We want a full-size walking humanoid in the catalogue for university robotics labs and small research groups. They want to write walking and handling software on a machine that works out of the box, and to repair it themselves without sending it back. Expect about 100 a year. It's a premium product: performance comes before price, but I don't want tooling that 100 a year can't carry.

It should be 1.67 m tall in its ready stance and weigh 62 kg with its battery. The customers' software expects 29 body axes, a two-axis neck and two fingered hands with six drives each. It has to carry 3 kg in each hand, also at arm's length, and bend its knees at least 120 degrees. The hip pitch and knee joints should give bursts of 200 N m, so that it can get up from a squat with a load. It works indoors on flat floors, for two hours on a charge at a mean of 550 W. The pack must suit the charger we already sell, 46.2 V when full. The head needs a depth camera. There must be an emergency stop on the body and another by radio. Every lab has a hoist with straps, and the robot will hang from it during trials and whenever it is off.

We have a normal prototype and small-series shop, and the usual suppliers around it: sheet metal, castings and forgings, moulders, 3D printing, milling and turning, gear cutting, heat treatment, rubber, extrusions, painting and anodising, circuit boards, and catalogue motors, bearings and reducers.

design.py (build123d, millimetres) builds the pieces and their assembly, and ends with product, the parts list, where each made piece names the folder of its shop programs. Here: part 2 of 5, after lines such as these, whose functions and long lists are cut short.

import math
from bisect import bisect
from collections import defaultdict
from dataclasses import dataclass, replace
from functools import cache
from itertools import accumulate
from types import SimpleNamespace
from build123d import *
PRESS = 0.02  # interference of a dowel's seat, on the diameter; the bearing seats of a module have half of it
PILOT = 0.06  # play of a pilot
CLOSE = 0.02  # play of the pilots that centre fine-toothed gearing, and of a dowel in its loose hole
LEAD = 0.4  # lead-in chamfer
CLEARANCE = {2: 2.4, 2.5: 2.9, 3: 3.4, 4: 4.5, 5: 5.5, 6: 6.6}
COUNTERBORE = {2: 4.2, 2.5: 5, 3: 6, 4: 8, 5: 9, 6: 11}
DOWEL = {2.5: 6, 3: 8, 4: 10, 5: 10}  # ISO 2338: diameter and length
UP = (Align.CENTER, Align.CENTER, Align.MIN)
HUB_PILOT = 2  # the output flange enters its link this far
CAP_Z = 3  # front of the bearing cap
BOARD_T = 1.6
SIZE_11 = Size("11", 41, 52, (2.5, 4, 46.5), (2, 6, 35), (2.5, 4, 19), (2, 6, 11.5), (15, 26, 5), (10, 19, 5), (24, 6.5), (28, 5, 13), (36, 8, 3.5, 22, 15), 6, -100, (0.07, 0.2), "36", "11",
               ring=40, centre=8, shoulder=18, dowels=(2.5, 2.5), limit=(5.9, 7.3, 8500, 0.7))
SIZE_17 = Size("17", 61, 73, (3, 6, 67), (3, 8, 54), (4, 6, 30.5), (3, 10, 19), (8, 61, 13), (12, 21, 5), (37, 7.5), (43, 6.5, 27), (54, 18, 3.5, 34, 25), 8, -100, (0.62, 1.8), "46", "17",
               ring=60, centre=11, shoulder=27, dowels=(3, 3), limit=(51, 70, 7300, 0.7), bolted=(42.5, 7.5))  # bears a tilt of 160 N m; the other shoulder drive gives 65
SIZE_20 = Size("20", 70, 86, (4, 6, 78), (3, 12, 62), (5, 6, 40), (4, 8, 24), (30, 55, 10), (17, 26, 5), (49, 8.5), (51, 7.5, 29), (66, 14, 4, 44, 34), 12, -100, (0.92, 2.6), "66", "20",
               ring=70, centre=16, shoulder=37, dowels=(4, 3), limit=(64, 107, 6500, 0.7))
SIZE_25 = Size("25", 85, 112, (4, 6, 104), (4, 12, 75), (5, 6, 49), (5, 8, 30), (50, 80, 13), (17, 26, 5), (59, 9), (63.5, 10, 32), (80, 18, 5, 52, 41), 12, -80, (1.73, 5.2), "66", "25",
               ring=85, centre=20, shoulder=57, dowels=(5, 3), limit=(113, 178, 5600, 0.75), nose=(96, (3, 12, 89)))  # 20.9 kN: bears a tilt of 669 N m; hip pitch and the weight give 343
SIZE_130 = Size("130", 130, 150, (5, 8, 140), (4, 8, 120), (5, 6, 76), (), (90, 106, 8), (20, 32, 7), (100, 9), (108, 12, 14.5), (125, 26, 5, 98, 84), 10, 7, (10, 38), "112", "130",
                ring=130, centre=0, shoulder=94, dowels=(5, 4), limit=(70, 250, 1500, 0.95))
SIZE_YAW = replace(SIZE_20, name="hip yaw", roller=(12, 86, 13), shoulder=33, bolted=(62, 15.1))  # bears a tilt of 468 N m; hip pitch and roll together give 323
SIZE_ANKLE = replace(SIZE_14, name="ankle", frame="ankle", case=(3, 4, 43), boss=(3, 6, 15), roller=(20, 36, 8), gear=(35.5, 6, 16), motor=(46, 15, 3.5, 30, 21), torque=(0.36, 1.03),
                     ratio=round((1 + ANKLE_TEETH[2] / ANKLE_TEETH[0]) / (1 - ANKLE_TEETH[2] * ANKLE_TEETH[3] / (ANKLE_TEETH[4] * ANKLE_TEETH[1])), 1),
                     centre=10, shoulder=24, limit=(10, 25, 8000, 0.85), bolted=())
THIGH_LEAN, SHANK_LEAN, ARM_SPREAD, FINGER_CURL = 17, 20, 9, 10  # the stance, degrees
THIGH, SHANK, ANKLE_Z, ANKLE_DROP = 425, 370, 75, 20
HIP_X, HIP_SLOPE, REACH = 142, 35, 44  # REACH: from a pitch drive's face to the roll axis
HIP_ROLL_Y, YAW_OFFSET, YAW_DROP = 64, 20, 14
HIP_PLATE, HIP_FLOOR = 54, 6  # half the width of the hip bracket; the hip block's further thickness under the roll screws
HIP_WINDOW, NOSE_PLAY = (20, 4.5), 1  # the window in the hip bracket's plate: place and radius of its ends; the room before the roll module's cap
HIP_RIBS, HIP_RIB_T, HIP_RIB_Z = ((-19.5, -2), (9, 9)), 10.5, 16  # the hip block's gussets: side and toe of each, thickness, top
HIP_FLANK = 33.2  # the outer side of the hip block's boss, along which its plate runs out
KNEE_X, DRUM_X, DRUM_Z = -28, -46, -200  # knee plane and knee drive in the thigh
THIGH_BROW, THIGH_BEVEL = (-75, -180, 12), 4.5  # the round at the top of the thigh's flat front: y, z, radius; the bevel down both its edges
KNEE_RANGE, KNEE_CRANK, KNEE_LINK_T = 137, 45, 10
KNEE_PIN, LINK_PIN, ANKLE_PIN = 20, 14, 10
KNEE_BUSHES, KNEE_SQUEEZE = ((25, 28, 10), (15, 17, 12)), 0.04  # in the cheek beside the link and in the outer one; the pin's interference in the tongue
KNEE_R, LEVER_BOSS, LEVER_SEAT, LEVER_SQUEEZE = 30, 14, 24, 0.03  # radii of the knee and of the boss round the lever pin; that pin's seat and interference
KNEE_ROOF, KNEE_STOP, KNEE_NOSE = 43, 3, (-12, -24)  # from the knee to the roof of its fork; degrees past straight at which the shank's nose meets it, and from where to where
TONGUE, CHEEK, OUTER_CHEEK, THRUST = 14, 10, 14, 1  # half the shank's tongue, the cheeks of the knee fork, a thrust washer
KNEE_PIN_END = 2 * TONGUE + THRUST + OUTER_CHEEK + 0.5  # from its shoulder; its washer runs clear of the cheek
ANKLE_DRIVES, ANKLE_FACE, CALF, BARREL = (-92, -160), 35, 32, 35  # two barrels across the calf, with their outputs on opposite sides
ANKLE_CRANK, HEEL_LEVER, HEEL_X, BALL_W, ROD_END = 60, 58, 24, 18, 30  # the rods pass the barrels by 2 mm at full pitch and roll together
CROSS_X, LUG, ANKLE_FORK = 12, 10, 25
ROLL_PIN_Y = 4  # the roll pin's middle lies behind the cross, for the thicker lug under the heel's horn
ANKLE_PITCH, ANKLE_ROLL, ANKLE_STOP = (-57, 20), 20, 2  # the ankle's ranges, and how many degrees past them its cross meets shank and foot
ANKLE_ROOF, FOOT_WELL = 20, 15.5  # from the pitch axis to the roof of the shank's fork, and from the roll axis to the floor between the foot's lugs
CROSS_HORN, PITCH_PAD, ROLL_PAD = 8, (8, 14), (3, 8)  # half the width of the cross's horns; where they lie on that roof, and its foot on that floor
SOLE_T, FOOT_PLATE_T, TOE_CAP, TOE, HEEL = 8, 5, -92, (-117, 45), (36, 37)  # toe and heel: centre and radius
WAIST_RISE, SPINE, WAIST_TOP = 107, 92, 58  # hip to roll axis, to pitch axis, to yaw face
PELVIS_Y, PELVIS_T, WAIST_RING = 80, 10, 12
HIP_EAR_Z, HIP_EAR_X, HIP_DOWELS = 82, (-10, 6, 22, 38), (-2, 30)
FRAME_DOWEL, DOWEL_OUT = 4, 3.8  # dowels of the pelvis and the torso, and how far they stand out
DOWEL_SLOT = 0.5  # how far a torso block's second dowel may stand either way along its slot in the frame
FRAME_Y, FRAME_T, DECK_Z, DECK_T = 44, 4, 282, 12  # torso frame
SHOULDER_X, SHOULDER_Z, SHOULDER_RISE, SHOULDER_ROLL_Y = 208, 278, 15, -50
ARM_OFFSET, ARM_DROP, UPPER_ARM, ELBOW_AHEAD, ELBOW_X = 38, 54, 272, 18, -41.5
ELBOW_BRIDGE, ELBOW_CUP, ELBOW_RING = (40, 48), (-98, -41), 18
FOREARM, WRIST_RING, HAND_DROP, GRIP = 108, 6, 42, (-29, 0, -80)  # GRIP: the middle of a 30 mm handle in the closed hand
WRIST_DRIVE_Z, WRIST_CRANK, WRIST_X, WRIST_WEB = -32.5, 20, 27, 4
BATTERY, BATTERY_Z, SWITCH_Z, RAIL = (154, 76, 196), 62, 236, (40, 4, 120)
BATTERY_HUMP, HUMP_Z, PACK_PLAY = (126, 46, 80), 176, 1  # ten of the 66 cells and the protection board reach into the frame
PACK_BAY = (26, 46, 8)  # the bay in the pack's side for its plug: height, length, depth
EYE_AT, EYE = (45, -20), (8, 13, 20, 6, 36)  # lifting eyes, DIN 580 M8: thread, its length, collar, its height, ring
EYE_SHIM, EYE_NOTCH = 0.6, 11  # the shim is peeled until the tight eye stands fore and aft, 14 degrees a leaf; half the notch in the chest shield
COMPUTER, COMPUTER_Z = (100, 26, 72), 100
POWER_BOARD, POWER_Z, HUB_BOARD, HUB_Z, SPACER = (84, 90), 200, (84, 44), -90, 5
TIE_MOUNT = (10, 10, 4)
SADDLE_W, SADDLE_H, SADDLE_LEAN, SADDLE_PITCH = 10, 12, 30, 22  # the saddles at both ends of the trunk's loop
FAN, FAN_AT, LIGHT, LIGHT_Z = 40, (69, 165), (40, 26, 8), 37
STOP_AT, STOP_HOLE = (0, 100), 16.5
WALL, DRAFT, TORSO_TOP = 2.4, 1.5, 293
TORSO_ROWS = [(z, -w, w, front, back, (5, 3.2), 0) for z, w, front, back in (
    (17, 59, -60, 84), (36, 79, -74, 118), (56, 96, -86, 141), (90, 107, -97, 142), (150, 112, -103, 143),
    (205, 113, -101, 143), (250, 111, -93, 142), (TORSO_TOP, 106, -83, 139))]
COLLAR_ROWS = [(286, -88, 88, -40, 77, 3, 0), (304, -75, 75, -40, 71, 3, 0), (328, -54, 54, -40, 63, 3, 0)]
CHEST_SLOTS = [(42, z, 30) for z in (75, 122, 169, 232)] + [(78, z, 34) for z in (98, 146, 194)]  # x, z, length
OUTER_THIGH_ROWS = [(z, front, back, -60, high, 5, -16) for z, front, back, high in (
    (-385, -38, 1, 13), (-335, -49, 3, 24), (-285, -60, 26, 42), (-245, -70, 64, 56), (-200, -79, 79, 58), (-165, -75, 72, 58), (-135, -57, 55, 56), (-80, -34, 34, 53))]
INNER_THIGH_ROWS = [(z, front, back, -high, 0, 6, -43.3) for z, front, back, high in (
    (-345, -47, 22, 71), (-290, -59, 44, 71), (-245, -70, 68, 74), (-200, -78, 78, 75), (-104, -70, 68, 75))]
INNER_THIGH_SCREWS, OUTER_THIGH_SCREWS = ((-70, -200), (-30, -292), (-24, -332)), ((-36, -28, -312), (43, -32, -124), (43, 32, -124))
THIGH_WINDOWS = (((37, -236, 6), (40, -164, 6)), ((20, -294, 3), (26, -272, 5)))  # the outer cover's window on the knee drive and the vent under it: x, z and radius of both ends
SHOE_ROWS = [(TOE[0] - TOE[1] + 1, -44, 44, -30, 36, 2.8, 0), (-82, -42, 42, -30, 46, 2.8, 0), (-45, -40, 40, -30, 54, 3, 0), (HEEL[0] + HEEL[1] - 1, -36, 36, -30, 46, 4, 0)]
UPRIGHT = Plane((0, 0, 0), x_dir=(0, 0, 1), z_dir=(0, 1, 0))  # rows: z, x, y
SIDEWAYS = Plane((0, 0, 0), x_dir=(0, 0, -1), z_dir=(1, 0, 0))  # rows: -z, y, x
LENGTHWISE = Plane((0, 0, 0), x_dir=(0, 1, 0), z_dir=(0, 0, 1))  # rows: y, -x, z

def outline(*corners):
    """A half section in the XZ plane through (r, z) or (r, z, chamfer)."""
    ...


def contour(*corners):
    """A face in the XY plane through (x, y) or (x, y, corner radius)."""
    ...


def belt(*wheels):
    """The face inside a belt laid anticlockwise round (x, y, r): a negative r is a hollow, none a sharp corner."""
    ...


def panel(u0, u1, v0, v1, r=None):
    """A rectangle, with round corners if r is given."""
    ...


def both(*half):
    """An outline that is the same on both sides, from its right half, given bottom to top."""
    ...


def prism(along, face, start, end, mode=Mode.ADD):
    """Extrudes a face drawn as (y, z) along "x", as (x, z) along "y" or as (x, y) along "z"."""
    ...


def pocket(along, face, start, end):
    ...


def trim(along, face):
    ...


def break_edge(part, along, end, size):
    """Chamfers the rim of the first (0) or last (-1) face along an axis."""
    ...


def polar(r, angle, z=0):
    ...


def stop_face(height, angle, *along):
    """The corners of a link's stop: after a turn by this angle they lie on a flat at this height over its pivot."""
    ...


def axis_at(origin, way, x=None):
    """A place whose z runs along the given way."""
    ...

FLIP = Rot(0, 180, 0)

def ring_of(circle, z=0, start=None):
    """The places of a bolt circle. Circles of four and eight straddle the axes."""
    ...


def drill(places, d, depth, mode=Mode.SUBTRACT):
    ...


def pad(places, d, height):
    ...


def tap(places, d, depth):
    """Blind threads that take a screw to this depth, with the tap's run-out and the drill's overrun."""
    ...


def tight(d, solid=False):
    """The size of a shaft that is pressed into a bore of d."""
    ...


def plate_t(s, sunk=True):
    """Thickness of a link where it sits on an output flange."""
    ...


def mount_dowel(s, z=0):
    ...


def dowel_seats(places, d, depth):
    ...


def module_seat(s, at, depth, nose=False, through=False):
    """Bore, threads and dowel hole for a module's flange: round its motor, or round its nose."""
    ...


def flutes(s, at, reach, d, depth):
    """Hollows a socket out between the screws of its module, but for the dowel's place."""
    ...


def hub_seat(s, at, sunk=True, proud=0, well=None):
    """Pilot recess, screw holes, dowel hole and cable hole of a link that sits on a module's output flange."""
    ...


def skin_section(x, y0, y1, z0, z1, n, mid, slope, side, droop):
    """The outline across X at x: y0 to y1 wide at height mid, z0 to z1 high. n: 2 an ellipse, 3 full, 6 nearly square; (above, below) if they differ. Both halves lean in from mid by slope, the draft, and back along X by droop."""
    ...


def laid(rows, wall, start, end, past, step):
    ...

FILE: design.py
def skin(rows, wall=0.0, start=None, end=None, side=0, past=1.0, draft=0, at=Plane.XY):
    """A smooth solid along X through rows (x, y0, y1, z0, z1, n, mid); n and mid may be left off; mid = z0 (a flat bottom) is for solid bodies with square or dome ends only.
    start, end: (depth, "dome", "y", "z" or "flat") closes that end inside the first or last x, round or with an edge radius, and the next row lies further in than depth; None cuts it square and leaves it open.
    With wall: the room inside, which runs past an open end. side: 1 or -1 gives only what lies above or below mid; a room then reaches 1 past it, so that a half shell is the one less the other. at: where X, Y and Z lie."""
    rows = [(*r[:6], r[6] - side * bool(wall)) for r in laid(rows, wall, start, end, past, 7 if draft else 15)]
    near = [(rows[max(k - 1, 0)], rows[min(k + 1, len(rows) - 1)]) for k in range(len(rows))]
    steep = [min(math.hypot(1, max(abs(b[1] - a[1]), abs(b[2] - a[2])) / (b[0] - a[0])), 4) for a, b in near]
    slope = math.tan(math.radians(draft))
    return Solid.make_loft([at * skin_section(*r, slope * s, side, slope * (r[0] - rows[0][0]) / (rows[-1][0] - rows[0][0])) for r, s in zip(rows, steep)])


def hollow(outer, room, posts=(), screw=3):
    """A shell between two lofts, with a sunk screw post at each place."""
    add(outer)
    columns = [p * Solid.make_cylinder(screw + 2.2, 150) for p in posts]
    add(room.cut(*columns) if posts else room, mode=Mode.SUBTRACT)
    if posts:
        drill(posts, CLEARANCE[screw], POST_FLOOR)
        drill([p * Pos(0, 0, POST_FLOOR) for p in posts], COUNTERBORE[screw] + 0.6, 150)


def make_mirrored(maker):
    """The right limb's piece, from the left one's function."""
    left = maker()
    with BuildPart() as right:
        mirror(left, Plane.YZ)
    return right.part


# ---------------------------------------------------------------- where the modules sit in their links
X, Y, Z = Vector(1, 0, 0), Vector(0, 1, 0), Vector(0, 0, 1)
POST_FLOOR = 3
PITCH_DRIVE = Pos(0, 0, -REACH) * FLIP  # in a pitch bracket, whose z is the pitch axis
HIP_AXIS = Pos(HIP_X, 0, -WAIST_RISE) * Rot(0, 90 + HIP_SLOPE, 0)  # in the pelvis, whose origin is on the waist's roll axis
HIP_ROLL = axis_at((0, HIP_ROLL_Y, 0), Y)
HIP_YAW = Pos(0, 0, -YAW_DROP) * FLIP
KNEE_DRIVE = axis_at((DRUM_X, 0, DRUM_Z), X)
KNEE_LEVER = polar(KNEE_CRANK, -KNEE_RANGE / 2)  # (y, z) of the link's pin in the shank
ANKLE_DRIVE = [axis_at((side * ANKLE_FACE, 0, z), X * -side, Y * -side) for side, z in zip((1, -1), ANKLE_DRIVES)]
HEEL_AT = polar(HEEL_LEVER, SHANK_LEAN) + Vector(0, ANKLE_DROP)  # (y, z) of the heel shaft in the foot
FOOT_FLOOR = ANKLE_DROP - ANKLE_Z + SOLE_T + FOOT_PLATE_T
WAIST_ROLL = axis_at((0, PELVIS_Y - SIZE_20.z_back, 0), Y, -X)
WAIST_PITCH = axis_at((-WAIST_RING - SIZE_20.z_back, 0, 0), X)
SHOULDER_AXIS = Pos(SHOULDER_X, 0, SHOULDER_Z) * Rot(0, 90 - SHOULDER_RISE, 0)  # in the torso, whose origin is the waist's yaw face
SHOULDER_ROLL = axis_at((0, SHOULDER_ROLL_Y, 0), Y)
SHOULDER_DISC = SHOULDER_ROLL * Rot(0, 0, -45)
ARM_YAW = Pos(ARM_OFFSET, 0, -ARM_DROP) * FLIP
ELBOW = axis_at((ELBOW_X, 0, 0), X)
TWIST = Pos(0, ELBOW_AHEAD, ELBOW_CUP[0] - SIZE_11.z_back)
SMALL_REACH = WRIST_RING + SIZE_11.z_back
NECK_PITCH = axis_at((-SMALL_REACH, 0, 0), X)
WRIST_DRIVE = axis_at((-WRIST_WEB - SIZE_11.z_back, 0, WRIST_DRIVE_Z), X)
WRIST_LINK_X = WRIST_DRIVE.position.X + HUB_PILOT - plate_t(SIZE_11)
WRIST_ROLL = axis_at((0, -SMALL_REACH, 0), Y)
NECK_YAW = Pos(0, 0, DECK_Z + SIZE_11.z_back) * FLIP
ARM_FOOT = (4, 4, 34)  # upper arm to elbow fork
TRUNNION = (3, 3, 56)
WAIST_BEARING = (15, 28, 7)


# ---------------------------------------------------------------- pelvis and waist
def edge_places(xs, z, y=FRAME_Y):
    """On the front and rear faces of a block, pointing into it."""
    return [axis_at((x, side * y, z), Y * -side) for x in xs for side in (1, -1)]


def edge_seats(*where):
    dowel_seats(edge_places(*where), FRAME_DOWEL, DOWEL[FRAME_DOWEL] - DOWEL_OUT)


def make_hip_ring():
    """Holds a hip pitch module; its two ears take the pelvis plates."""
    s, x0, x1 = SIZE_130, HIP_EAR_X[0] - 8, HIP_EAR_X[-1] + 8
    with BuildPart() as ring:
        prism("z", belt((0, 0, 76), (x1 - 6, PELVIS_Y - 6, 6), (x0 + 6, PELVIS_Y - 6, 6), (-0.5, 0, 75.5), (x0 + 6, 6 - PELVIS_Y, 6), (x1 - 6, 6 - PELVIS_Y, 6)), s.z_back, 74)
        for side in (1, -1):
            prism("z", panel(x0, x1, *sorted((side * 67, side * PELVIS_Y)), 6), 74, HIP_EAR_Z + 7)
            tap([axis_at((x, side * PELVIS_Y, HIP_EAR_Z), Y * -side) for x in HIP_EAR_X], 5, 7)
            pocket("y", panel(x0 + 10, x1 - 10, 46, 66, 6.5), *sorted((side * 74, side * PELVIS_Y)))
            pocket("x", belt((side * 14, 59, 7), (side * 32, 59, 7)), 56, 80)  # windows on the motor
        edge_seats(HIP_DOWELS, HIP_EAR_Z, PELVIS_Y)
        module_seat(s, Pos(), 74 - s.z_back)
        drill([Rot(0, 0, 180) * mount_dowel(s, s.z_back)], s.dowels[1] + CLOSE, s.dowels[1])  # for the right hip
        drill([Pos(x, 0, 47) for x in (-12, 12)], 122, 27)
    return ring.part


def pelvis_screws(side, xs=HIP_EAR_X):
    """Under the heads of the screws of the front (-1) or rear (1) pelvis plate."""
    ears = [(HIP_AXIS * PITCH_DRIVE * Pos(x, 0, HIP_EAR_Z)).position for x in xs]
    return [axis_at((hand * p.X, side * (PELVIS_Y + 5), p.Z), Y * side) for p in ears for hand in (1, -1)]


def pelvis_holes(side):
    drill(pelvis_screws(side), COUNTERBORE[5], 5)
    drill([p * FLIP for p in pelvis_screws(side)], CLEARANCE[5], 5)
    drill([p * Pos(0, 0, -5) for p in pelvis_screws(side, HIP_DOWELS)], FRAME_DOWEL + CLOSE, DOWEL_OUT + 0.4)


PELVIS_FACE = axis_at((0, -PELVIS_Y - PELVIS_T, 0), -Y)
HUB_AT = axis_at((0, PELVIS_Y + PELVIS_T, HUB_Z), Y, -X)
HUB_SOCKETS = {"J1": (0, 13), "J2": (-27, 12), "J3": (27, 12), "J4": (-26, -16)}
HUB_SCREWS = [Pos(side * 37, -14, 0) for side in (1, -1)]
TAIL_EAR = (49, 16)
TAIL_SCREWS = [HUB_AT * Pos(side * TAIL_EAR[0], TAIL_EAR[1], 0) for side in (1, -1)]
PELVIS_SADDLE, TORSO_SADDLE = axis_at((-52, PELVIS_Y + PELVIS_T, 22), Y, Z), Pos(0, 31, 0) * Rot(0, 0, -90)  # the second on the back frame
SADDLE_SCREWS = [Pos(side * SADDLE_PITCH / 2, 0, 0) for side in (1, -1)]


def make_pelvis_front():
    with BuildPart() as plate:
        prism("y", belt(*both((0, -64, 10), (27, -50, 9), (83, 25, 7), (48, 27, -9), (0, 0, 39))), -PELVIS_Y - PELVIS_T, -PELVIS_Y)
        break_edge(plate, Axis.Y, 0, 1.5)
        drill([PELVIS_FACE * FLIP], 48, PELVIS_T)
        drill([PELVIS_FACE * p * FLIP for p in ring_of(TRUNNION, 0, 90)], TRUNNION[0], PELVIS_T)
        pelvis_holes(-1)
    return plate.part


def make_pelvis_back():
    with BuildPart() as plate:
        prism("y", belt(*both((38, -100, 10), (62, -3, 10), (52, 33, 8), (0, 0, 47))), PELVIS_Y, PELVIS_Y + PELVIS_T)
        break_edge(plate, Axis.Y, -1, 1.5)
        module_seat(SIZE_20, WAIST_ROLL, PELVIS_T)
        pocket("y", panel(-20, 20, -65, -47, 6.5), PELVIS_Y, PELVIS_Y + PELVIS_T)
        drill([p * FLIP for p in [HUB_AT * p for p in HUB_SCREWS] + [PELVIS_SADDLE * p for p in SADDLE_SCREWS] + TAIL_SCREWS], 3, PELVIS_T)
        pelvis_holes(1)
    return plate.part


def make_waist_trunnion():
    """The black boss in the pelvis; its journal carries the front of the waist link."""
    pilot, journal = 24 - PILOT / 2, (WAIST_BEARING[0] + PRESS / 2) / 2
    with BuildPart() as trunnion:
        revolve(outline((0, -19), (journal, -19, LEAD), (journal, -12), (9, -12), (9, -8), (pilot, -8, LEAD), (pilot, 0), (32.5, 0), (32.5, 5, 1), (22, 5), (17, -3), (0, -3)), Axis.Z)
        drill(ring_of(TRUNNION, 0, 90), CLEARANCE[3], 2)
        drill(ring_of(TRUNNION, 2, 90), COUNTERBORE[3], 3)
    return trunnion.part


def make_board(size, screws, wires=()):
    with BuildPart() as board:
        prism("z", panel(-size[0] / 2, size[0] / 2, -size[1] / 2, size[1] / 2), 0, BOARD_T)
        drill(screws, 3.2, BOARD_T)
        if wires:
            drill(wires, 4.4, BOARD_T)
    return board.part


def make_hub_board():
    return make_board(HUB_BOARD, HUB_SCREWS, [Pos(*HUB_SOCKETS["J1"]) * Pos(x, 0) for x in (-7, 7)])


def make_tail_cover():  # over the hub board, open at the top for its cables
    x, y = (size / 2 + 1.5 for size in HUB_BOARD)
    with BuildPart() as cover:
        prism("z", panel(-x - 2, x + 2, -y - 2, y + 0.5, 3), 0, 44)
        fillet(cover.faces().sort_by(Axis.Z)[-1].edges(), 2.5)
        prism("z", panel(-TAIL_EAR[0] - 4, TAIL_EAR[0] + 4, TAIL_EAR[1] - 5, TAIL_EAR[1] + 5, 4), 0, POST_FLOOR)
        pocket("z", panel(-x, x, -y, y + 8, 1), 0, 42)
        drill([HUB_AT.inverse() * p for p in TAIL_SCREWS], CLEARANCE[3], POST_FLOOR)
    return cover.part


def make_cable_saddle():
    """A tie through its tunnel holds the trunk on a ramp, which rises toward the loop."""
    half, end = 6, SADDLE_PITCH / 2 + 4
    rise = half * math.tan(math.radians(SADDLE_LEAN))
    with BuildPart() as saddle:
        prism("z", panel(-end, end, -SADDLE_W / 2, SADDLE_W / 2, 3), 0, POST_FLOOR)
        prism("y", contour((-half, 0), (half, 0), (half, SADDLE_H + rise, 1.5), (-half, SADDLE_H - rise, 1.5)), -SADDLE_W / 2, SADDLE_W / 2)
        pocket("y", Pos(0, SADDLE_H) * Rot(0, 0, SADDLE_LEAN) * panel(-3.5, 1.5, -4.5, -2.5), -SADDLE_W / 2, SADDLE_W / 2)
        drill(SADDLE_SCREWS, CLEARANCE[3], POST_FLOOR)
    return saddle.part


def cap_screws(s, z):
    return [Pos(polar(s.mount[2] / 2, a, z)) for a in ((30, 150) if s.mount[1] == 6 else (0, 180))]


def make_waist_link():
    """An arch on the roll axis, between the drive and the trunnion, with the ring of the pitch module on top."""
    s, front = SIZE_20, 2 - PELVIS_Y
    back = WAIST_ROLL.position.Y + HUB_PILOT
    inner, pitch = back - plate_t(s, False), Pos(0, 0, SPINE) * WAIST_PITCH
    with BuildPart() as link:
        prism("x", belt((front, -32), (front + 12, -32), (front + 19, 26, -7), (inner - 7, 26, -7), (inner, -32), (back, -32), (back + 9, 54, -9), (0, SPINE, 43.5), (-45, 62, -9), (front + 12, 36, 12)), -32, 32)
        trim("y", belt(*both((0, 0, 31), (WAIST_RING + 14, 40, -14), (WAIST_RING, SPINE + 50))))
        hub_seat(s, WAIST_ROLL, sunk=False)
        module_seat(s, pitch, 2 * WAIST_RING)
        tap([pitch * p * FLIP for p in cap_screws(s, s.z_back + 2 * WAIST_RING)], 3, 5)
        nose = axis_at((0, front, 0), Y)
        drill([nose], WAIST_BEARING[1] - PRESS, WAIST_BEARING[2])
        drill([nose], WAIST_BEARING[1] - 3, 12)
        drill([nose * p for p in ring_of(s.out)], 6.5, 12)  # for the driver
    return link.part


def make_rear_cap(s, start, end):
    """Hides the back of a module and its cables; these leave by the notch underneath."""
    r = s.flange / 2
    with BuildPart() as cap:
        pad([Pos(0, 0, start)], 2 * r, end - start)
        fillet(cap.faces().sort_by(Axis.Z)[-1].edges(), 8)
        pad(cap_screws(s, start), 9.5, end - start - 8)
        revolve(outline((0, start), (s.body / 2 + 0.4, start), (s.body / 2 + 0.4, end - 2, 3), (0, end - 2)), Axis.Z, mode=Mode.SUBTRACT)
        drill(cap_screws(s, start), CLEARANCE[3], POST_FLOOR)
        drill(cap_screws(s, start + POST_FLOOR), 6.2, end)
        pocket("z", panel(-7, 7, -r - 1, 0), start, end - 4)
    return cap.part


def make_waist_cap():
    return make_rear_cap(SIZE_20, SIZE_20.z_back + 2 * WAIST_RING, 130)

def yoke(s, r, half, bridge, plan):
    """An angle on an output flange, in the module's frame: a cheek of radius r, and a bridge between two heights with the given (x, z) plan.
    A groove in the cheek leads the cable from the axis to a hole under the bridge."""
    t, groove = plate_t(s), s.tube / 2 + 1.5
    prism("z", belt((0, 0, r), (half, bridge[0]), (half, bridge[1]), (-half, bridge[1]), (-half, bridge[0])), HUB_PILOT - t, HUB_PILOT)
    prism("y", plan, *bridge)
    hub_seat(s, Pos())
    hole = bridge[0] - groove / 2 - 1.5
    pocket("z", belt((0, 0, groove / 2), (0, hole, groove / 2)), HUB_PILOT - t, HUB_PILOT - t / 2)
    pocket("z", belt((0, hole - 4, groove / 2), (0, hole, groove / 2)), HUB_PILOT - t, HUB_PILOT)


def round_plan(half, reach, r=None):
    return belt((-half, HUB_PILOT), (half, HUB_PILOT), (0, reach, r or half))


def make_waist_yoke():
    s, top = SIZE_20, WAIST_TOP + HUB_PILOT
    with BuildPart() as part:
        yoke(s, 36, 36, (top - plate_t(s), top), contour((-36, HUB_PILOT), (36, HUB_PILOT), (36, 128, 16), (-36, 128, 16)))
        hub_seat(s, WAIST_PITCH.inverse() * Pos(0, 0, WAIST_TOP) * Rot(0, 0, 90))
        pocket("z", belt((0, 24, 5.2), (0, 38, 5.2)), HUB_PILOT - plate_t(s), HUB_PILOT - plate_t(s) / 2)
        pocket("y", belt((0, 14, 4.5), (0, -WAIST_PITCH.position.X, 4.5)), top - plate_t(s), top - 7)
    return part.part


# ---------------------------------------------------------------- leg
def make_pitch_bracket(first, second, roll, r, half, ring, grooves=(), keel=(), window=()):
    """A plate on a pitch module's output, with the ring that holds the roll module by its nose.
    Where the ring's bore breaks through the plate, a window with round ends parts the two."""
    floor, face = -REACH - HUB_PILOT, -REACH - HUB_PILOT + plate_t(first)
    end = roll.position.Y + second.z_front
    near = end - ring if end > 0 else end
    with BuildPart() as bracket:
        prism("z", belt((0, 0, r), *((math.copysign(half, near) * k, near) for k in (1, -1))), floor, face)
        prism("y", belt(*both(*keel, (half, floor), (half, face), (0, 0, second.flange / 2 + 0.5))), end - ring, end)
        hub_seat(first, PITCH_DRIVE)
        module_seat(second, roll, second.z_front - CAP_Z + NOSE_PLAY if window else ring, nose=True)
        if window:
            x, radius = window
            pocket("z", belt((-x, near - radius, radius), (x, near - radius, radius)), floor, face)
        for lead in grooves:
            pocket("z", belt((0, 0, first.tube / 2 - 0.8), (lead.X, lead.Y, first.tube / 2 - 0.8)), face - first.tube / 2, face)
    return bracket.part


def make_hip_bracket():
    return make_pitch_bracket(SIZE_130, SIZE_25, HIP_ROLL, HIP_PLATE, HIP_PLATE, SIZE_25.z_front - CAP_Z - 0.5, [polar(70, a) for a in (30, 150)], [(34, -SIZE_25.nose_d / 2 - 5)], HIP_WINDOW)


HOOD_SCREWS = [Pos(YAW_OFFSET + 28, y, plate_t(SIZE_20) - YAW_DROP - HUB_PILOT) for y in (-18, 18)]


def hip_plan(back):
    return belt((YAW_OFFSET, 0, 42), (36, back - 14, 14), (-22, back))


def make_hip_block():
    """The angle between the roll output behind and the yaw output below; the cable runs between its two gussets, which both reach over the yaw flange."""
    back, low, inner = HIP_ROLL_Y + HUB_PILOT, -YAW_DROP - HUB_PILOT, SIZE_YAW.flange / 2 + 1
    top, gap, root = low + plate_t(SIZE_YAW), HIP_RIBS[1][0], inner - 7
    with BuildPart() as block:
        prism("y", belt((0, 0, 33), (32, low - 4.5, -4.5), (HIP_FLANK, low), (HIP_FLANK, top + 7)), inner, back)
        prism("z", belt((YAW_OFFSET, 0, 42), (HIP_FLANK, back), (0, back), (-22, inner)), low, top)
        for x, toe in HIP_RIBS:
            prism("x", contour((inner, top - 1), (inner, HIP_RIB_Z), (root, HIP_RIB_Z), (toe, top, 6.5), (toe - 4.5, top), (toe - 4.5, top - 1)), x, x + HIP_RIB_T)
        prism("z", panel(-gap, gap, root, inner), top, HIP_RIB_Z)
        pocket("z", panel(-gap, gap, 0, inner, 6.5), top, HIP_RIB_Z)
        for ends in ((-22, HIP_RIBS[0][0]), (gap + HIP_RIB_T, HIP_FLANK)):
            prism("x", contour((root, top - 1), (inner + 1, top - 1), (inner + 1, top + 7), (inner, top + 7), (inner, top, 6.5), (root, top)), *ends)
        hub_seat(SIZE_25, HIP_ROLL, proud=back - root - plate_t(SIZE_25), well=9.8)
        hub_seat(SIZE_YAW, Pos(YAW_OFFSET, 0, 0) * HIP_YAW, proud=HIP_RIB_Z - top)
        tap([p * FLIP for p in HOOD_SCREWS], 3, 5)
    return block.part


def make_hip_hood():
    seat = HOOD_SCREWS[0].position.Z
    with BuildPart() as outer:
        prism("y", contour((-22, seat), (62, seat), (62, seat + 2), (4, 37, 14), (-22, 20, 8)), -43, 42)
        trim("z", hip_plan(42.5))
    with BuildPart() as room:
        prism("y", contour((-20, seat - 1), (57, seat - 1), (57, seat + 3), (4, 34.5, 12), (-20, 19, 6)), -43, 43)
        trim("z", belt((YAW_OFFSET, 0, 40), (40, 44), (-20, 44)))
    with BuildPart() as hood:
        hollow(outer.part, room.part, HOOD_SCREWS)
        pocket("x", contour((35, seat - 1), (43, seat - 1), (43, seat + 5)), -23, -19)  # clears the block's fillet
        drill([axis_at((YAW_OFFSET + 20, -26, seat + 7), -Y)], 5, 20)
    return hood.part


KNEE_SIDES = (KNEE_X - TONGUE - THRUST - CHEEK, KNEE_X + TONGUE + THRUST + OUTER_CHEEK)
THIGH_EDGES = ([(-43, -352, 12), (KNEE_SIDES[0], -368), (KNEE_SIDES[0], -THIGH - 40)], [(KNEE_SIDES[1], -THIGH - 40), (KNEE_SIDES[1], -372), (-12, -354, 12), (28, -185)])  # down the inside, up the outside
FRONT_LEAN = math.degrees(math.atan2(-THIGH_BROW[0], THIGH + THIGH_BROW[1]) - math.asin((KNEE_R - THIGH_BROW[2]) / math.hypot(THIGH_BROW[0], THIGH + THIGH_BROW[1])))
BEVEL_FOOT = Pos(0, 0, -THIGH) * Rot(FRONT_LEAN, 0, 0) * axis_at((0, THIGH_BEVEL - KNEE_R, 0), -Y)


def thigh_rim():
    """The outline from which the bevel rises to the thigh's front, just outside its flanks."""
    corners = [(x + out, *rest) for out, edge in ((-0.5, [(-43, -150), *THIGH_EDGES[0]]), (0.5, [*THIGH_EDGES[1], (28, -150)])) for x, *rest in edge]
    return contour(*((x, (z - BEVEL_FOOT.position.Z) / math.cos(math.radians(FRONT_LEAN)), *r) for x, z, *r in corners))


def make_thigh():
    """A channel, open outward: a socket for the yaw module, a drum for the knee module, and the knee fork."""
    top, knee, slot = -YAW_DROP - SIZE_YAW.z_back, -THIGH, TONGUE + THRUST + 0.1
    (inner, outer), floor = KNEE_SIDES, DRUM_X + SIZE_130.z_front
    with BuildPart() as bevel:
        prism("z", panel(-70, 50, -60, 300), 0, THIGH_BEVEL + 0.3)
        extrude(thigh_rim(), THIGH_BEVEL + 0.5, taper=45, mode=Mode.SUBTRACT)
    with BuildPart() as thigh:
        prism("x", belt((55, -116, -12), (43, -112), (-43, -112), (-55, -116, -12), THIGH_BROW, (0, knee, KNEE_R), (KNEE_LEVER.X, knee - KNEE_LEVER.Y, -LEVER_BOSS - 0.8), (45, -322, -44), (0, DRUM_Z, 81)), inner, 43)
        trim("y", contour((-43, -100), *THIGH_EDGES[0], (KNEE_X - slot, knee - 40), (KNEE_X - slot, knee + KNEE_ROOF, 6.5),
                          (KNEE_X + slot, knee + KNEE_ROOF, 6.5), (KNEE_X + slot, knee - 40), *THIGH_EDGES[1], (28, -160, 20), (43, -134), (43, -100)))
        add(BEVEL_FOOT * bevel.part, mode=Mode.SUBTRACT)
        pad([Pos(0, 0, -112)], SIZE_YAW.flange - 0.5, top + 112)
        module_seat(SIZE_YAW, HIP_YAW, top + 130)
        flutes(SIZE_YAW, HIP_YAW, 40, 36, top + 108)
        drill([axis_at((floor, 0, DRUM_Z), X)], SIZE_130.flange + 2, 80)
        module_seat(SIZE_130, KNEE_DRIVE, floor + 43, nose=True)
        pocket("x", belt((-20, -354, 14), (-20, -299, 22), (-44, -290, 11)), -36, 43)
        pocket("x", panel(-20, 20, -135, -92, 8.5), 20, 43)  # reaches the yaw module's sockets
        pocket("y", panel(KNEE_X - 9, KNEE_X - 2, knee + 50, knee + 86, 3.2), -60, -37.5)  # the slot above the knee
        drill([axis_at((inner, 0, knee), X)], KNEE_BUSHES[0][1], CHEEK)
        drill([axis_at((outer, 0, knee), -X)], KNEE_BUSHES[1][1], OUTER_CHEEK)
        drill([axis_at((-43, y, z), X) for y, z in (*INNER_THIGH_SCREWS, OUTER_THIGH_SCREWS[0][1:])], 3, floor + 43)
        tap([axis_at(p, -X) for p in OUTER_THIGH_SCREWS[1:]], 3, 5)
    return thigh.part


def downward(rows):
    return [(-r[0], *r[1:]) for r in reversed(rows)]


def make_outer_thigh_cover():
    rows, ends = downward(OUTER_THIGH_ROWS), dict(start=(10, "flat"), side=1, at=SIDEWAYS)
    with BuildPart() as cover:
        hollow(skin(rows, **ends), skin(rows, WALL, **ends), [axis_at(p, X) for p in OUTER_THIGH_SCREWS])
        pocket("y", contour((-70, -60), (-70, -400), (1.3, -400), (1.3, -372), (-9, -354), (28.4, -185), (28.6, -162), (43, -135), (43, -60)), -100, 100)
        for window in THIGH_WINDOWS:
            pocket("y", belt(*window), -100, -38)
        post = axis_at(OUTER_THIGH_SCREWS[0], X)
        pad([post], 9.4, 40)
        drill([post], CLEARANCE[3], POST_FLOOR)
        drill([post * Pos(0, 0, POST_FLOOR)], COUNTERBORE[3] + 0.6, 40)
    return cover.part


def make_inner_thigh_cover():
    """Guards the knee's crank and link."""
    rows, ends = downward(INNER_THIGH_ROWS), dict(start=(24, "flat"), side=-1, at=SIDEWAYS)
    posts = [axis_at((-43, y, z), -X) for y, z in INNER_THIGH_SCREWS]
    with BuildPart() as cover:
        hollow(skin(rows, **ends), skin(rows, WALL, **ends), posts)
        pad(posts, 8, 1)
        drill(posts, CLEARANCE[3], 1)
        pocket("x", panel(2, 90, -350, -232), -68, -40)
    return cover.part


def crank_pin(stock=0):
    """Half section of the knee crank's pin, from its root outward; stock is left for grinding."""
    r, root, top = (LINK_PIN - 0.03) / 2 + stock, HUB_PILOT - plate_t(SIZE_130), KNEE_LINK_T + 1
    return [(r, root), (r, root - top)] if stock else [(r + LEAD, root), (r, root - LEAD), (r, root - top + 0.1), (r - 0.1, root - top)]


def make_knee_crank(stock=0):
    """Crank and pin are one piece of steel."""
    s, t, pin = SIZE_130, plate_t(SIZE_130), crank_pin(stock)
    throw = Pos(0, KNEE_CRANK, 0)
    with BuildPart() as crank:
        prism("z", belt((0, 0, 53), (0, KNEE_CRANK, 14)), HUB_PILOT - t, HUB_PILOT)
        revolve(throw * outline((0, pin[0][1]), *pin, (0, pin[-1][1])), Axis(throw))
        hub_seat(s, Pos())
        drill([Pos(polar(27, a, HUB_PILOT - t)) for a in (30, 150, 210, 270, 330)], 22, t)
        tap([throw * Pos(0, 0, pin[-1][1])], 6, 9)
    return crank.part


def make_knee_link():  # carries 7.5 kN at most: the peak torque from 21 to 116 degrees, and 120 N m at the ends of the range
    length = THIGH + DRUM_Z
    with BuildPart() as link:
        prism("z", belt(*both((0, 0, 13), (28, 20, -20), (28, length - 20, -20), (0, length, 13))), 0, KNEE_LINK_T)
        break_edge(link, Axis.Z, -1, 1)
        drill([Pos(0, y, 0) for y in (0, length)], LINK_PIN + 2, KNEE_LINK_T)
    return link.part


def make_lever_pin():
    """Pressed into the shank, with no step at its root; a screw and a washer keep the link on it."""
    seat, r, top = (LINK_PIN + LEVER_SQUEEZE) / 2, (LINK_PIN - 0.03) / 2, KNEE_LINK_T + 1
    with BuildPart() as pin:
        revolve(outline((0, -LEVER_SEAT), (seat, -LEVER_SEAT, LEAD), (seat, 0), (r, 0), (r, top, 0.6), (0, top)), Axis.Z)
        tap([Pos(0, 0, top) * FLIP], 6, 9)
    return pin.part


def make_pivot_pin(d, length, thread):
    """A headed pin; a screw and a washer keep it at its other end."""
    r = (d - 0.03) / 2
    with BuildPart() as pin:
        revolve(outline((0, -2.5), (d / 2 + 3, -2.5, 0.5), (d / 2 + 3, 0), (r, 0), (r, length, 0.6), (0, length)), Axis.Z)
        tap([Pos(0, 0, length) * FLIP], thread, 9)
    return pin.part


def make_knee_pin():
    """Pressed into the shank's tongue up to its shoulder, it turns in both cheeks. The link's 7.5 kN load the near bush with 39 MPa and the far one with 12."""
    (near, far), seat, start = ((bush[0] - 0.03) / 2 for bush in KNEE_BUSHES), (KNEE_PIN + KNEE_SQUEEZE) / 2, -THRUST - CHEEK - 0.5
    with BuildPart() as pin:
        revolve(outline((0, start), (near, start, LEAD), (near, 0, LEAD), (seat, 0, 0.5), (seat, 2 * TONGUE - 0.5, 0.6), (far, 2 * TONGUE - 0.5, 0.5), (far, KNEE_PIN_END, 0.6), (0, KNEE_PIN_END)), Axis.Z)
        tap([Pos(0, 0, KNEE_PIN_END) * FLIP], 6, 9)
    return pin.part


def make_ankle_pin():
    return make_pivot_pin(ANKLE_PIN, 2 * ANKLE_FORK, 5)


def make_shank():
    """The knee's tongue and lever, two barrels for the ankle modules, an I-section shin and the ankle fork.
    The nose on the tongue stops the knee before its crank and link reach their dead centre."""
    ankle, lever, gap, (upper, lower) = -SHANK, DRUM_X + HUB_PILOT - plate_t(SIZE_130) - KNEE_X, CROSS_X + THRUST + 0.1, ANKLE_DRIVES
    waist, nose = (upper + lower) / 2, both((TONGUE, KNEE_ROOF - 7), (TONGUE - 7, KNEE_ROOF))  # bevelled for the corners of the fork
    with BuildPart() as shank:
        prism("x", belt((0, 0, KNEE_R), *stop_face(KNEE_ROOF, -KNEE_STOP, *KNEE_NOSE), (0, 0, KNEE_R), (-44, -45, -20), (0, upper, BARREL), (-31, waist, -10), (0, lower, BARREL),
                        (-36, -204, -20), (0, ankle, 14), (34, -205, -20), (0, lower, BARREL), (31, waist, -10), (0, upper, BARREL), (26, -60, -4.5),
                        (KNEE_LEVER.X, KNEE_LEVER.Y, LEVER_BOSS), (33.2, -23.6, -10.5)), -CALF, CALF)
        trim("y", contour((lever, KNEE_ROOF - 7), (lever, -59, 8), (-CALF, -66), (-CALF, -196), (-19, -196, 8), (-19, -330, 12), (-ANKLE_FORK, -344), (-ANKLE_FORK, ankle - 20),
                          (-gap, ankle - 20), (-gap, ankle + ANKLE_ROOF, 4.5), (gap, ankle + ANKLE_ROOF, 4.5), (gap, ankle - 20),
                          (ANKLE_FORK, ankle - 20), (ANKLE_FORK, -344), (19, -330, 12), (19, -196, 8), (CALF, -196), (CALF, -50), (TONGUE, -34, 8), *nose))
        pocket("x", belt((0, 0, KNEE_R + 0.8), (KNEE_LEVER.X, KNEE_LEVER.Y, -LEVER_BOSS), (45, -55), (45, 40), (-60, 40), (-60, -KNEE_R - 0.8)), lever, -TONGUE)  # for the thigh's inner cheek
        for at in ANKLE_DRIVE:
            drill([at * Pos(0, 0, SIZE_ANKLE.z_front)], SIZE_ANKLE.flange + 1, 2 * CALF)
            module_seat(SIZE_ANKLE, at, SIZE_ANKLE.z_front, nose=True, through=True)
            drill([at], SIZE_ANKLE.flange + 1, 6)
        pocket("y", panel(-5, 5, lower - 16, upper + 16, 4.5), -40, 1.5 - BARREL)  # the groove down the front of both barrels
        for z in (-268, -320):
            for start in (-19, 3):
                pocket("x", panel(-7, 7, z, z + 44, 4.5), start, start + 16)
        pocket("y", panel(-5, 5, -325, -215, 4.5), -20, -11)
        seat, bore = axis_at((-TONGUE, 0, 0), X), KNEE_PIN / 2
        revolve(seat * outline((0, 0), (bore + 0.7, 0), (bore, 0.7), (bore, 2 * TONGUE), (0, 2 * TONGUE)), Axis(seat), mode=Mode.SUBTRACT)
        drill([axis_at((lever, KNEE_LEVER.X, KNEE_LEVER.Y), X)], LINK_PIN, LEVER_SEAT + 4)
        pocket("x", belt((-13, -46, 7), (-7, -46, 7)), lever, 8)
        drill([axis_at((-ANKLE_FORK, 0, ankle), X)], ANKLE_PIN, 2 * ANKLE_FORK)
    return shank.part


def make_crank(s, hub, throw, boss, thread):
    t = plate_t(s)
    with BuildPart() as crank:
        prism("z", belt((0, 0, hub), (0, throw, boss)), HUB_PILOT - t, HUB_PILOT)
        break_edge(crank, Axis.Z, 0, 1)
        hub_seat(s, Pos())
        drill([Pos(0, throw, HUB_PILOT - t)], thread, t)
    return crank.part


def make_ankle_crank():
    return make_crank(SIZE_ANKLE, 19, ANKLE_CRANK, 7.5, 6)


def rod_span(k):
    """From ball to ball of the long (0) or short (1) ankle rod."""
    return math.hypot(SHANK + ANKLE_DRIVES[k], ANKLE_CRANK - HEEL_LEVER)


def make_push_rod(k):
    """Threaded M6 at both ends, 10 deep in each rod end."""
    with BuildPart() as rod:
        Cylinder(3, rod_span(k) - 2 * (ROD_END - 10), align=UP)
    return rod.part


def make_rod_end():
    with BuildPart() as eye:
        pad([axis_at((0, -3, 0), Y)], 18, 6)
        revolve(outline((0, -ROD_END), (5, -ROD_END), (5, -16), (2.9, -11), (2.9, -7), (0, -7)), Axis.Z)
        drill([Pos(0, 0, -ROD_END)], 6, 12)
        Sphere(6.53, mode=Mode.SUBTRACT)
    return eye.part


def make_rod_ball():
    with BuildPart() as ball:
        Sphere(6.5)
        Cylinder(3.9, BALL_W)
        Hole(3.02)
    return ball.part


def make_lock_nut():  # ISO 4035 M6
    with BuildPart() as nut:
        with BuildSketch():
            RegularPolygon(5, 6, major_radius=False)
            Circle(3, mode=Mode.SUBTRACT)
        extrude(amount=3.2)
    return nut.part


def make_flanged_bush():
    with BuildPart() as bush:
        revolve(outline((5, -8), (tight(12) / 2, -8), (tight(12) / 2, 0), (9, 0), (9, THRUST), (5, THRUST)), Axis.Z)
    return bush.part


def make_ankle_cross():
    """The pitch bore, and the roll bore under it. Two horns stop the pitch and two flats the roll, before a rod meets the calf or binds on its ball."""
    front = stop_face(ANKLE_ROOF, ANKLE_PITCH[0] - ANKLE_STOP, *(-u for u in PITCH_PAD))
    rear = stop_face(ANKLE_ROOF, ANKLE_PITCH[1] + ANKLE_STOP, *reversed(PITCH_PAD))
    flat = [(x, z - ANKLE_DROP) for x, z in stop_face(-FOOT_WELL, -ANKLE_ROLL - ANKLE_STOP, *ROLL_PAD)]
    with BuildPart() as cross:
        prism("x", belt((0, 0, CROSS_X), (-CROSS_X, -ANKLE_DROP - 9), (-6, -ANKLE_DROP - 14), (6, -ANKLE_DROP - 14), (CROSS_X, -ANKLE_DROP - 9)), -CROSS_X, CROSS_X)
        trim("y", contour(*both(*flat, (flat[-1][0], CROSS_X + 1))))
        prism("x", belt(*rear, (0, 0, CROSS_X), *front, (-CROSS_X - 3.5, -8.5, -3.5), (-CROSS_X, -10), (CROSS_X, -10), (CROSS_X + 5, -3, -5)), -CROSS_HORN, CROSS_HORN)
        drill([axis_at((-CROSS_X, 0, 0), X), axis_at((0, -CROSS_X, -ANKLE_DROP), Y)], ANKLE_PIN + 2, 2 * CROSS_X)
    return cross.part


FOOT_SCREWS = [Pos(0, y, FOOT_FLOOR) for y in (-38, -19, 19, 36)]


def make_foot_bracket():
    """Two lugs on the roll pin, and a horn for the heel shaft."""
    gap, low, front, rear = CROSS_X + THRUST + 0.1, FOOT_FLOOR, ROLL_PIN_Y - ANKLE_FORK, ROLL_PIN_Y + ANKLE_FORK
    with BuildPart() as bracket:
        prism("x", belt((-46, low), (44, low), (44, low + 14), (rear + 7, low + 24, -7), (rear + 5, 9, -5), (HEEL_AT.X, HEEL_AT.Y, 9), (gap, 11),
                        (gap - 4.5, 4.5 - FOOT_WELL, -4.5), (4.5 - gap, 4.5 - FOOT_WELL, -4.5), (-gap, 10), (front + 4, 6, 4), (front - 7, low + 24, -7), (-46, low + 14)), -LUG, LUG)
        drill([axis_at((0, front, 0), Y)], ANKLE_PIN, 2 * ANKLE_FORK)
        drill([axis_at((-LUG, HEEL_AT.X, HEEL_AT.Y), X)], 10, 2 * LUG)
        tap(FOOT_SCREWS, 5, 7)
    return bracket.part


def make_heel_shaft():
    half, r = HEEL_X - BALL_W / 2, tight(10, solid=True) / 2
    with BuildPart() as shaft:
        revolve(outline((0, -half), (r, -half, LEAD), (r, half, LEAD), (0, half)), Axis.Z)
        tap([Pos(0, 0, -half), Pos(0, 0, half) * FLIP], 6, 7)
    return shaft.part


def foot_plan(inset):
    return belt((0, TOE[0], TOE[1] - inset), (0, HEEL[0], HEEL[1] - inset))


def make_foot_plate():
    with BuildPart() as plate:
        prism("z", foot_plan(6), 0, FOOT_PLATE_T)
        drill([Pos(0, p.position.Y, 0) for p in FOOT_SCREWS], CLEARANCE[5], FOOT_PLATE_T)
    return plate.part


def make_sole():
    with BuildPart() as sole:
        prism("z", foot_plan(0), 0, SOLE_T)
        drill([Pos(0, p.position.Y, 0) for p in FOOT_SCREWS], 10, SOLE_T)
    return sole.part


def make_shoe():
    ends = dict(start=(TOE[1] - 1, "dome"), end=(HEEL[1] - 1, "dome"), side=1, at=LENGTHWISE)
    with BuildPart() as seams:  # across the instep, and down the toe cap
        prism("z", contour(*both((1, -170), (1, TOE_CAP - 2), (50, TOE_CAP - 2), (50, TOE_CAP))), 4, 60)
        add(skin(SHOE_ROWS, 1, **ends), mode=Mode.SUBTRACT)
    with BuildPart() as shoe:
        hollow(skin(SHOE_ROWS, **ends), skin(SHOE_ROWS, 3, **ends))
        add(seams.part, mode=Mode.SUBTRACT)
        pocket("z", belt((0, -22, 30), (0, 34, 32)), 15, 80)
    return shoe.part


# ---------------------------------------------------------------- torso
BASE_Z, BASE_DOWELS, DECK_DOWELS, BLOCK_DOWELS = 19, (-22, 22), (-31, 31), (-19, 19)
BASE_SCREWS, DECK_SCREWS, BLOCK_SCREWS, BLOCK_Z = (-32, -11, 11, 32), (-45, 45), (-10, 0, 10), 78
FRONT_FACE, BACK_FACE = axis_at((0, -FRAME_Y - FRAME_T, 0), -Y), axis_at((0, FRAME_Y + FRAME_T, 0), Y, -X)
POWER_SCREWS = [Pos(x * (POWER_BOARD[0] / 2 - 4.5), y * (POWER_BOARD[1] / 2 - 4.5), 0) for x in (1, -1) for y in (1, -1)]
POWER_SOCKETS = {"J1": (17, -27), "J11": (-12, -12), "J2": (-15, -38.5), "J3": (36, 16), "J4": (-36, 16), "J5": (-36, 30), "J6": (34.5, -25), "J7": (36, -6), "J8": (-36, -6), "J9": (-36, -25), "J10": (36, 30)}
COMPUTER_SCREWS = [Pos(x * 42, COMPUTER_Z + y * 28, 0) for x in (1, -1) for y in (1, -1)]
FAN_SCREWS = [Pos(16 * k, 16 * k, 0) for k in (1, -1)]
FANS = [Pos(side * FAN_AT[0], FAN_AT[1], 0) for side in (1, -1)]
CHEST_SCREWS = [Pos(0, 256, 0), Pos(34, 52, 0), Pos(-34, 52, 0)]
BACK_SCREWS = [Pos(side * 86, z, 0) for side in (1, -1) for z in (130, 205)]
RAILS = [Pos(0, BATTERY_Z, 0), Pos(0, BATTERY_Z + BATTERY[2] + PACK_PLAY, 0) * Rot(0, 0, 180)]
RAIL_SCREWS = [Pos(x, 22, 0) for x in (-48, 0, 48)]
BATTERY_SEAT = Pos(0, BATTERY_Z + BATTERY[2] / 2, RAIL[1])
BATTERY_SOCKET, COMPUTER_SOCKET = axis_at((PACK_BAY[2] - BATTERY[0] / 2, -50, 30), -X), axis_at((COMPUTER[0] / 2, 18, 14), X)
VIDEO_SOCKET = axis_at((-COMPUTER[0] / 2, 24, 18), -X, Z)
EYES = [Pos(side * EYE_AT[0], EYE_AT[1], DECK_Z) for side in (1, -1)]
PACK_SCREWS = [axis_at((x, -RAIL[1], 28), -Y) for x in (-40, 40)]


def edge_taps(xs, z):
    tap(edge_places(xs, z), 4, 6)


def frame_spots(base=BASE_SCREWS, block=BLOCK_SCREWS, deck=DECK_SCREWS):
    """A frame plate's screws or dowels: at the base, the left and the right shoulder block, and the deck."""
    blocks = [(SHOULDER_AXIS * PITCH_DRIVE * Pos(x, 0, BLOCK_Z)).position for x in block]
    return [[Pos(x, BASE_Z, 0) for x in base], *([Pos(side * p.X, p.Z, 0) for p in blocks] for side in (1, -1)), [Pos(x, DECK_Z - DECK_T / 2, 0) for x in deck]]


def frame_screws():
    return sum(frame_spots(), [])


def make_torso_base():
    with BuildPart() as base:
        prism("z", panel(-46, 46, -FRAME_Y, FRAME_Y, 10), BASE_Z - 6, SIZE_20.z_front)
        module_seat(SIZE_20, Pos(), SIZE_20.z_front - BASE_Z + 6, nose=True)
        edge_taps(BASE_SCREWS, BASE_Z)
        edge_seats(BASE_DOWELS, BASE_Z)
    return base.part


def make_neck_deck():
    with BuildPart() as deck:
        prism("z", panel(-56, 56, -FRAME_Y, FRAME_Y, 5), DECK_Z - DECK_T, DECK_Z)
        module_seat(SIZE_11, NECK_YAW, DECK_T)
        edge_taps(DECK_SCREWS, DECK_Z - DECK_T / 2)
        edge_seats(DECK_DOWELS, DECK_Z - DECK_T / 2)
        drill([p * FLIP for p in EYES], EYE[0], DECK_T)
        for x in (-40, 40):
            pocket("z", panel(x - 10, x + 10, -2, 31, 6.5), DECK_Z - DECK_T, DECK_Z)
        for y in (-34, 34):
            pocket("z", belt((-17, y, 6.5), (17, y, 6.5)), DECK_Z - DECK_T, DECK_Z - 2)
    return deck.part

def make_shoulder_block():
    """A sleeve round the shoulder's pitch module, on a foot between the frame plates."""
    s = SIZE_17
    with BuildPart() as block:
        pad([Pos(0, 0, s.z_back)], s.flange, BLOCK_Z - s.z_back)
        prism("z", contour(*both((24, -FRAME_Y), (37, -22, 10), (37, 22, 10), (24, FRAME_Y))), BLOCK_Z - 6, BLOCK_Z + 6)
        module_seat(s, Pos(), BLOCK_Z + 6 - s.z_back)
        drill([Pos(0, 0, s.z_back + 9)], s.flange - 5, BLOCK_Z)
        edge_taps(BLOCK_SCREWS, BLOCK_Z)
        edge_seats(BLOCK_DOWELS, BLOCK_Z)
    return block.part


def frame_dowels(hand):
    """For each block, the round hole that locates it, and both ends of the slot that clocks it and points at that hole.
    hand: 1 on the front plate and -1 on the back one, so that their round holes face each other."""
    base, left, right, deck = frame_spots(BASE_DOWELS, BLOCK_DOWELS, DECK_DOWELS)
    for hole, slot in (base[::hand], left, right, deck[::hand]):
        along = (slot.position - hole.position).normalized() * DOWEL_SLOT
        yield hole, (slot.position - along, slot.position + along)


def frame_plate(hand):
    prism("z", contour(*both((39, BASE_Z - 6, 4), (41, 34, 10), (80, 76, 20), (96, 140, 40), (102, 224, 6), (89, 273, 6), (56, DECK_Z))), -FRAME_T, 0)
    drill([p * FLIP for p in frame_screws()], CLEARANCE[4], FRAME_T)
    for hole, slot in frame_dowels(hand):
        drill([hole * FLIP], FRAME_DOWEL + CLOSE, FRAME_T)
        pocket("z", belt(*((end.X, end.Y, (FRAME_DOWEL + CLOSE) / 2) for end in slot)), -FRAME_T, 0)


def make_front_frame():
    with BuildPart() as plate:
        frame_plate(1)
        for side in (1, -1):
            pocket("z", panel(*sorted((side * 48, side * 80)), 196, 246, 8), -FRAME_T, 0)
        pocket("z", panel(-28, 28, 140, 228, 6), -FRAME_T, 0)
        pocket("z", panel(-32, 32, 78, 122, 8), -FRAME_T, 0)
        drill([p * FLIP for p in FANS], FAN - 6, FRAME_T)
        drill([p * FLIP for p in COMPUTER_SCREWS], CLEARANCE[4], FRAME_T)
        drill([p * FLIP for p in [Pos(0, POWER_Z, 0) * p for p in POWER_SCREWS] + [f * p for f in FANS for p in FAN_SCREWS] + CHEST_SCREWS], 3, FRAME_T)
    return plate.part


def make_back_frame():
    with BuildPart() as plate:
        frame_plate(-1)
        pocket("z", panel(-70, 70, 100, 220, 12), -FRAME_T, 0)
        pocket("z", belt((20, 266, 3), (30, 266, 3)), -FRAME_T, 0)
        drill([r * p * FLIP for r in RAILS for p in RAIL_SCREWS], 4, FRAME_T)
        drill([p * FLIP for p in BACK_SCREWS + [TORSO_SADDLE * p for p in SADDLE_SCREWS]], 3, FRAME_T)
    return plate.part


def make_battery_rail():
    leg, t, length = RAIL
    with BuildPart() as rail:
        prism("x", contour((-t, 0), (leg - t, 0), (leg - t, t), (0, t), (0, leg), (-t, leg)), -length / 2, length / 2)
        for p in RAIL_SCREWS:
            revolve(p * outline((0, 0), (2.25, 0), (2.25, t - 2.35), (4.6, t), (0, t)), Axis(p), mode=Mode.SUBTRACT)
        drill([p * FLIP for p in PACK_SCREWS], CLEARANCE[4], t)
    return rail.part


def make_battery_shim():  # fills the play with which the pack goes between its rails
    with BuildPart() as shim:
        prism("z", panel(-50, 50, -RAIL[0] - 6, -18, 3), 0, PACK_PLAY)
        drill([Pos(p.position.X, -p.position.Z, 0) for p in PACK_SCREWS], CLEARANCE[5], PACK_PLAY)
    return shim.part


def recess(place, width, height, depth):
    """The mouth of a socket."""
    with Locations(place * FLIP):
        Box(width, height, depth, align=UP, mode=Mode.SUBTRACT)


def make_tie_mount():
    length, width, height = TIE_MOUNT
    with BuildPart() as mount:
        Box(length, width, 1.2, align=UP)
        Box(length - 3, 4, height, align=UP)
        pocket("y", panel(-1.6, 1.6, 1.2, height - 1.2), -2, 2)
    return mount.part


def make_block(size, r, threads=(), mouth=()):
    """A bought unit's case, standing on z = 0, with its M4 holes and its socket."""
    with BuildPart() as block:
        prism("z", panel(-size[0] / 2, size[0] / 2, -size[2] / 2, size[2] / 2, r), 0, size[1])
        if threads:
            drill(threads, 4, 8)
            recess(*mouth)
    return block.part


def make_battery(threads):
    """Its on/off button and its charging socket face a window in the back cover."""
    controls = Pos(0, SWITCH_Z - BATTERY_SEAT.position.Y, BATTERY[1])
    case = make_block(BATTERY, 10, threads, (BATTERY_SOCKET, 21.5, 10.5, 2))
    hump = Pos(0, HUMP_Z - BATTERY_SEAT.position.Y, -BATTERY_HUMP[1]) * make_block(BATTERY_HUMP, 10)
    with BuildPart() as pack:
        add([case, hump])
        pocket("x", panel(BATTERY_SOCKET.position.Y - PACK_BAY[0] / 2, BATTERY_SOCKET.position.Y + PACK_BAY[0] / 2, 0, PACK_BAY[1]), -BATTERY[0] / 2, BATTERY_SOCKET.position.X)
        pad([controls * Pos(-15, 0, 0)], 16, 5)
        recess(controls * Pos(14, 0, 0), 16, 8.5, 8)
    return pack.part


def make_power_board():
    return make_board(POWER_BOARD, POWER_SCREWS)


def make_fan():
    with BuildPart() as fan:
        prism("z", panel(-FAN / 2, FAN / 2, -FAN / 2, FAN / 2, 3), 0, 10)
        drill([Pos()], FAN - 3, 10)
        pad([Pos()], 18, 10)
        with Locations((0, 0, 5)), PolarLocations(13.7, 7):
            Box(10.6, 8, 0.8, rotation=(40, 0, 0))
        drill(FAN_SCREWS, CLEARANCE[3], 10)
    return fan.part


def make_stop_button():  # for a 16 mm panel hole
    with BuildPart() as button:
        revolve(outline((0, -20), (7, -20), (7, -10), (8, -10), (8, 0), (11, 0), (11, 5), (6, 5), (6, 10), (14.5, 10), (14.5, 18, 3), (0, 18)), Axis.Z)
    return button.part


SLOPE = math.tan(math.radians(DRAFT))  # top and hem of the torso lean by the draft
STOP_SEAT = Pos(0, 0, TORSO_TOP - 0.1) * Rot(-DRAFT, 0, 0) * Pos(*STOP_AT, 0)


def torso_form(side, face, screws, windows, hem):
    """The bodies of one moulded half of the torso's skin: outside, room, screw posts and their wells, openings, and what is cut off below the hem."""
    ends, shoulder = dict(end=(16, "flat"), side=side, draft=DRAFT, at=UPRIGHT), SHOULDER_AXIS * PITCH_DRIVE * Pos(0, 0, 46)
    shoulders, bore = [shoulder * Rot(0, 0, 90 * side), Rot(0, 0, 180) * shoulder * Rot(0, 0, -90 * side)], SIZE_17.flange / 2 + 3.5
    cone = lambda r, length: Solid.make_cone(r, r + SLOPE * length, length)
    cap = Solid.revolve(outline((0, -7), (bore + WALL, 0), (bore + WALL, 34), (0, 34)), 360, Axis.Z)
    half = Solid.make_box(400, 200, 400, Plane((-200, 100 * side - 100, 0)))
    return SimpleNamespace(
        outer=skin(TORSO_ROWS, **ends).fuse(*((p * cap).cut(Pos(0, -200 * side, 0) * half) for p in shoulders)),
        room=skin(TORSO_ROWS, WALL, **ends).cut(*(face * p * cone(5, 110) for p in screws)),
        wells=[face * p * Pos(0, 0, POST_FLOOR) * cone(3.1, 110) for p in screws],
        openings=[*(p * Pos(0, 0, -10) * Solid.make_cylinder(bore, 46) for p in shoulders), Pos(0, 0, DECK_Z) * Rot(0, 0, -90 * side) * Solid.make_cylinder(SIZE_11.flange / 2 + 1.5, 60),
                  *(face * p * Pos(0, 0, -1) * Solid.make_cylinder(CLEARANCE[3] / 2, POST_FLOOR + 2) for p in screws),
                  *(Solid.extrude_taper(Pos(0, side * 40, 0) * (Plane.XZ * w), (0, side * reach, 0), DRAFT / 2) for w, reach in windows)],
        hem=Solid.extrude(Pos(0, -side * 5, 0) * (Plane.XZ * contour(*both((120, 0), *hem))), Vector(0, side, SLOPE) * 200))


def slots(*spots):
    """Upright slots (x, z, length, width, lean) and their mirror images."""
    return [Pos(side * x, z) * SlotOverall(length, width, rotation=90 + side * lean, mode=Mode.PRIVATE).face() for x, z, length, width, lean in spots for side in (1, -1)]


def chest_form():
    brow = SlotArc(Edge.make_three_point_arc((-14, 224), (0, 228), (14, 224)), 4, mode=Mode.PRIVATE).face()
    arch = SlotArc(Edge.make_three_point_arc((-50, 259), (0, 272), (50, 259)), 3, mode=Mode.PRIVATE).face()
    seams = [brow, arch, *slots((19, 140, 130, 4, 0), (82, 244, 64, 3, 28))]  # slits in one moulding
    light = panel(-LIGHT[0] / 2 - 1, LIGHT[0] / 2 + 1, LIGHT_Z - LIGHT[2] / 2 - 1, LIGHT_Z + LIGHT[2] / 2 + 1, 3)
    windows = [(w, 70) for w in (*slots(*((x, z, length + 1, 13, 0) for x, z, length in CHEST_SLOTS)), *seams, light)]
    form, reach = torso_form(-1, FRONT_FACE, CHEST_SCREWS, windows, ((120, 45), (40, 34), (14, 20))), -EYE[4] / 2 - 2
    notch = contour(*both((EYE_NOTCH, reach, 3), (EYE_NOTCH + 1.5, 2 - EYE_AT[1])))  # open to the rear, so that the shield comes off while the robot hangs
    form.openings += [Solid.extrude(p * notch, (0, 0, 20)) for p in EYES]
    return form


def back_form():
    air = [(w, 110) for w in slots(*((x, 160, 112, 8, 0) for x in (12, 32, 52)))]
    controls = (panel(-31, 31, SWITCH_Z - 13, SWITCH_Z + 13, 6), 110)
    form, ends = torso_form(1, BACK_FACE, BACK_SCREWS, [*air, controls], ((120, 20),)), dict(end=(5, "flat"), side=1, draft=DRAFT, at=UPRIGHT)
    form.outer, form.room = form.outer.fuse(skin(COLLAR_ROWS, **ends)), form.room.fuse(skin(COLLAR_ROWS, WALL, **ends))
    return form


def moulding(form):
    add(form.outer)
    for bodies in (form.hem, form.room, form.wells, form.openings):
        add(bodies, mode=Mode.SUBTRACT)


def make_chest_shield():
    form = chest_form()
    with BuildPart() as chest:
        moulding(form)
    return chest.part


def make_back_cover():
    form = back_form()
    with BuildPart() as cover:
        moulding(form)
        drill([STOP_SEAT * Pos(0, 0, -5)], STOP_HOLE, 6)
    return cover.part
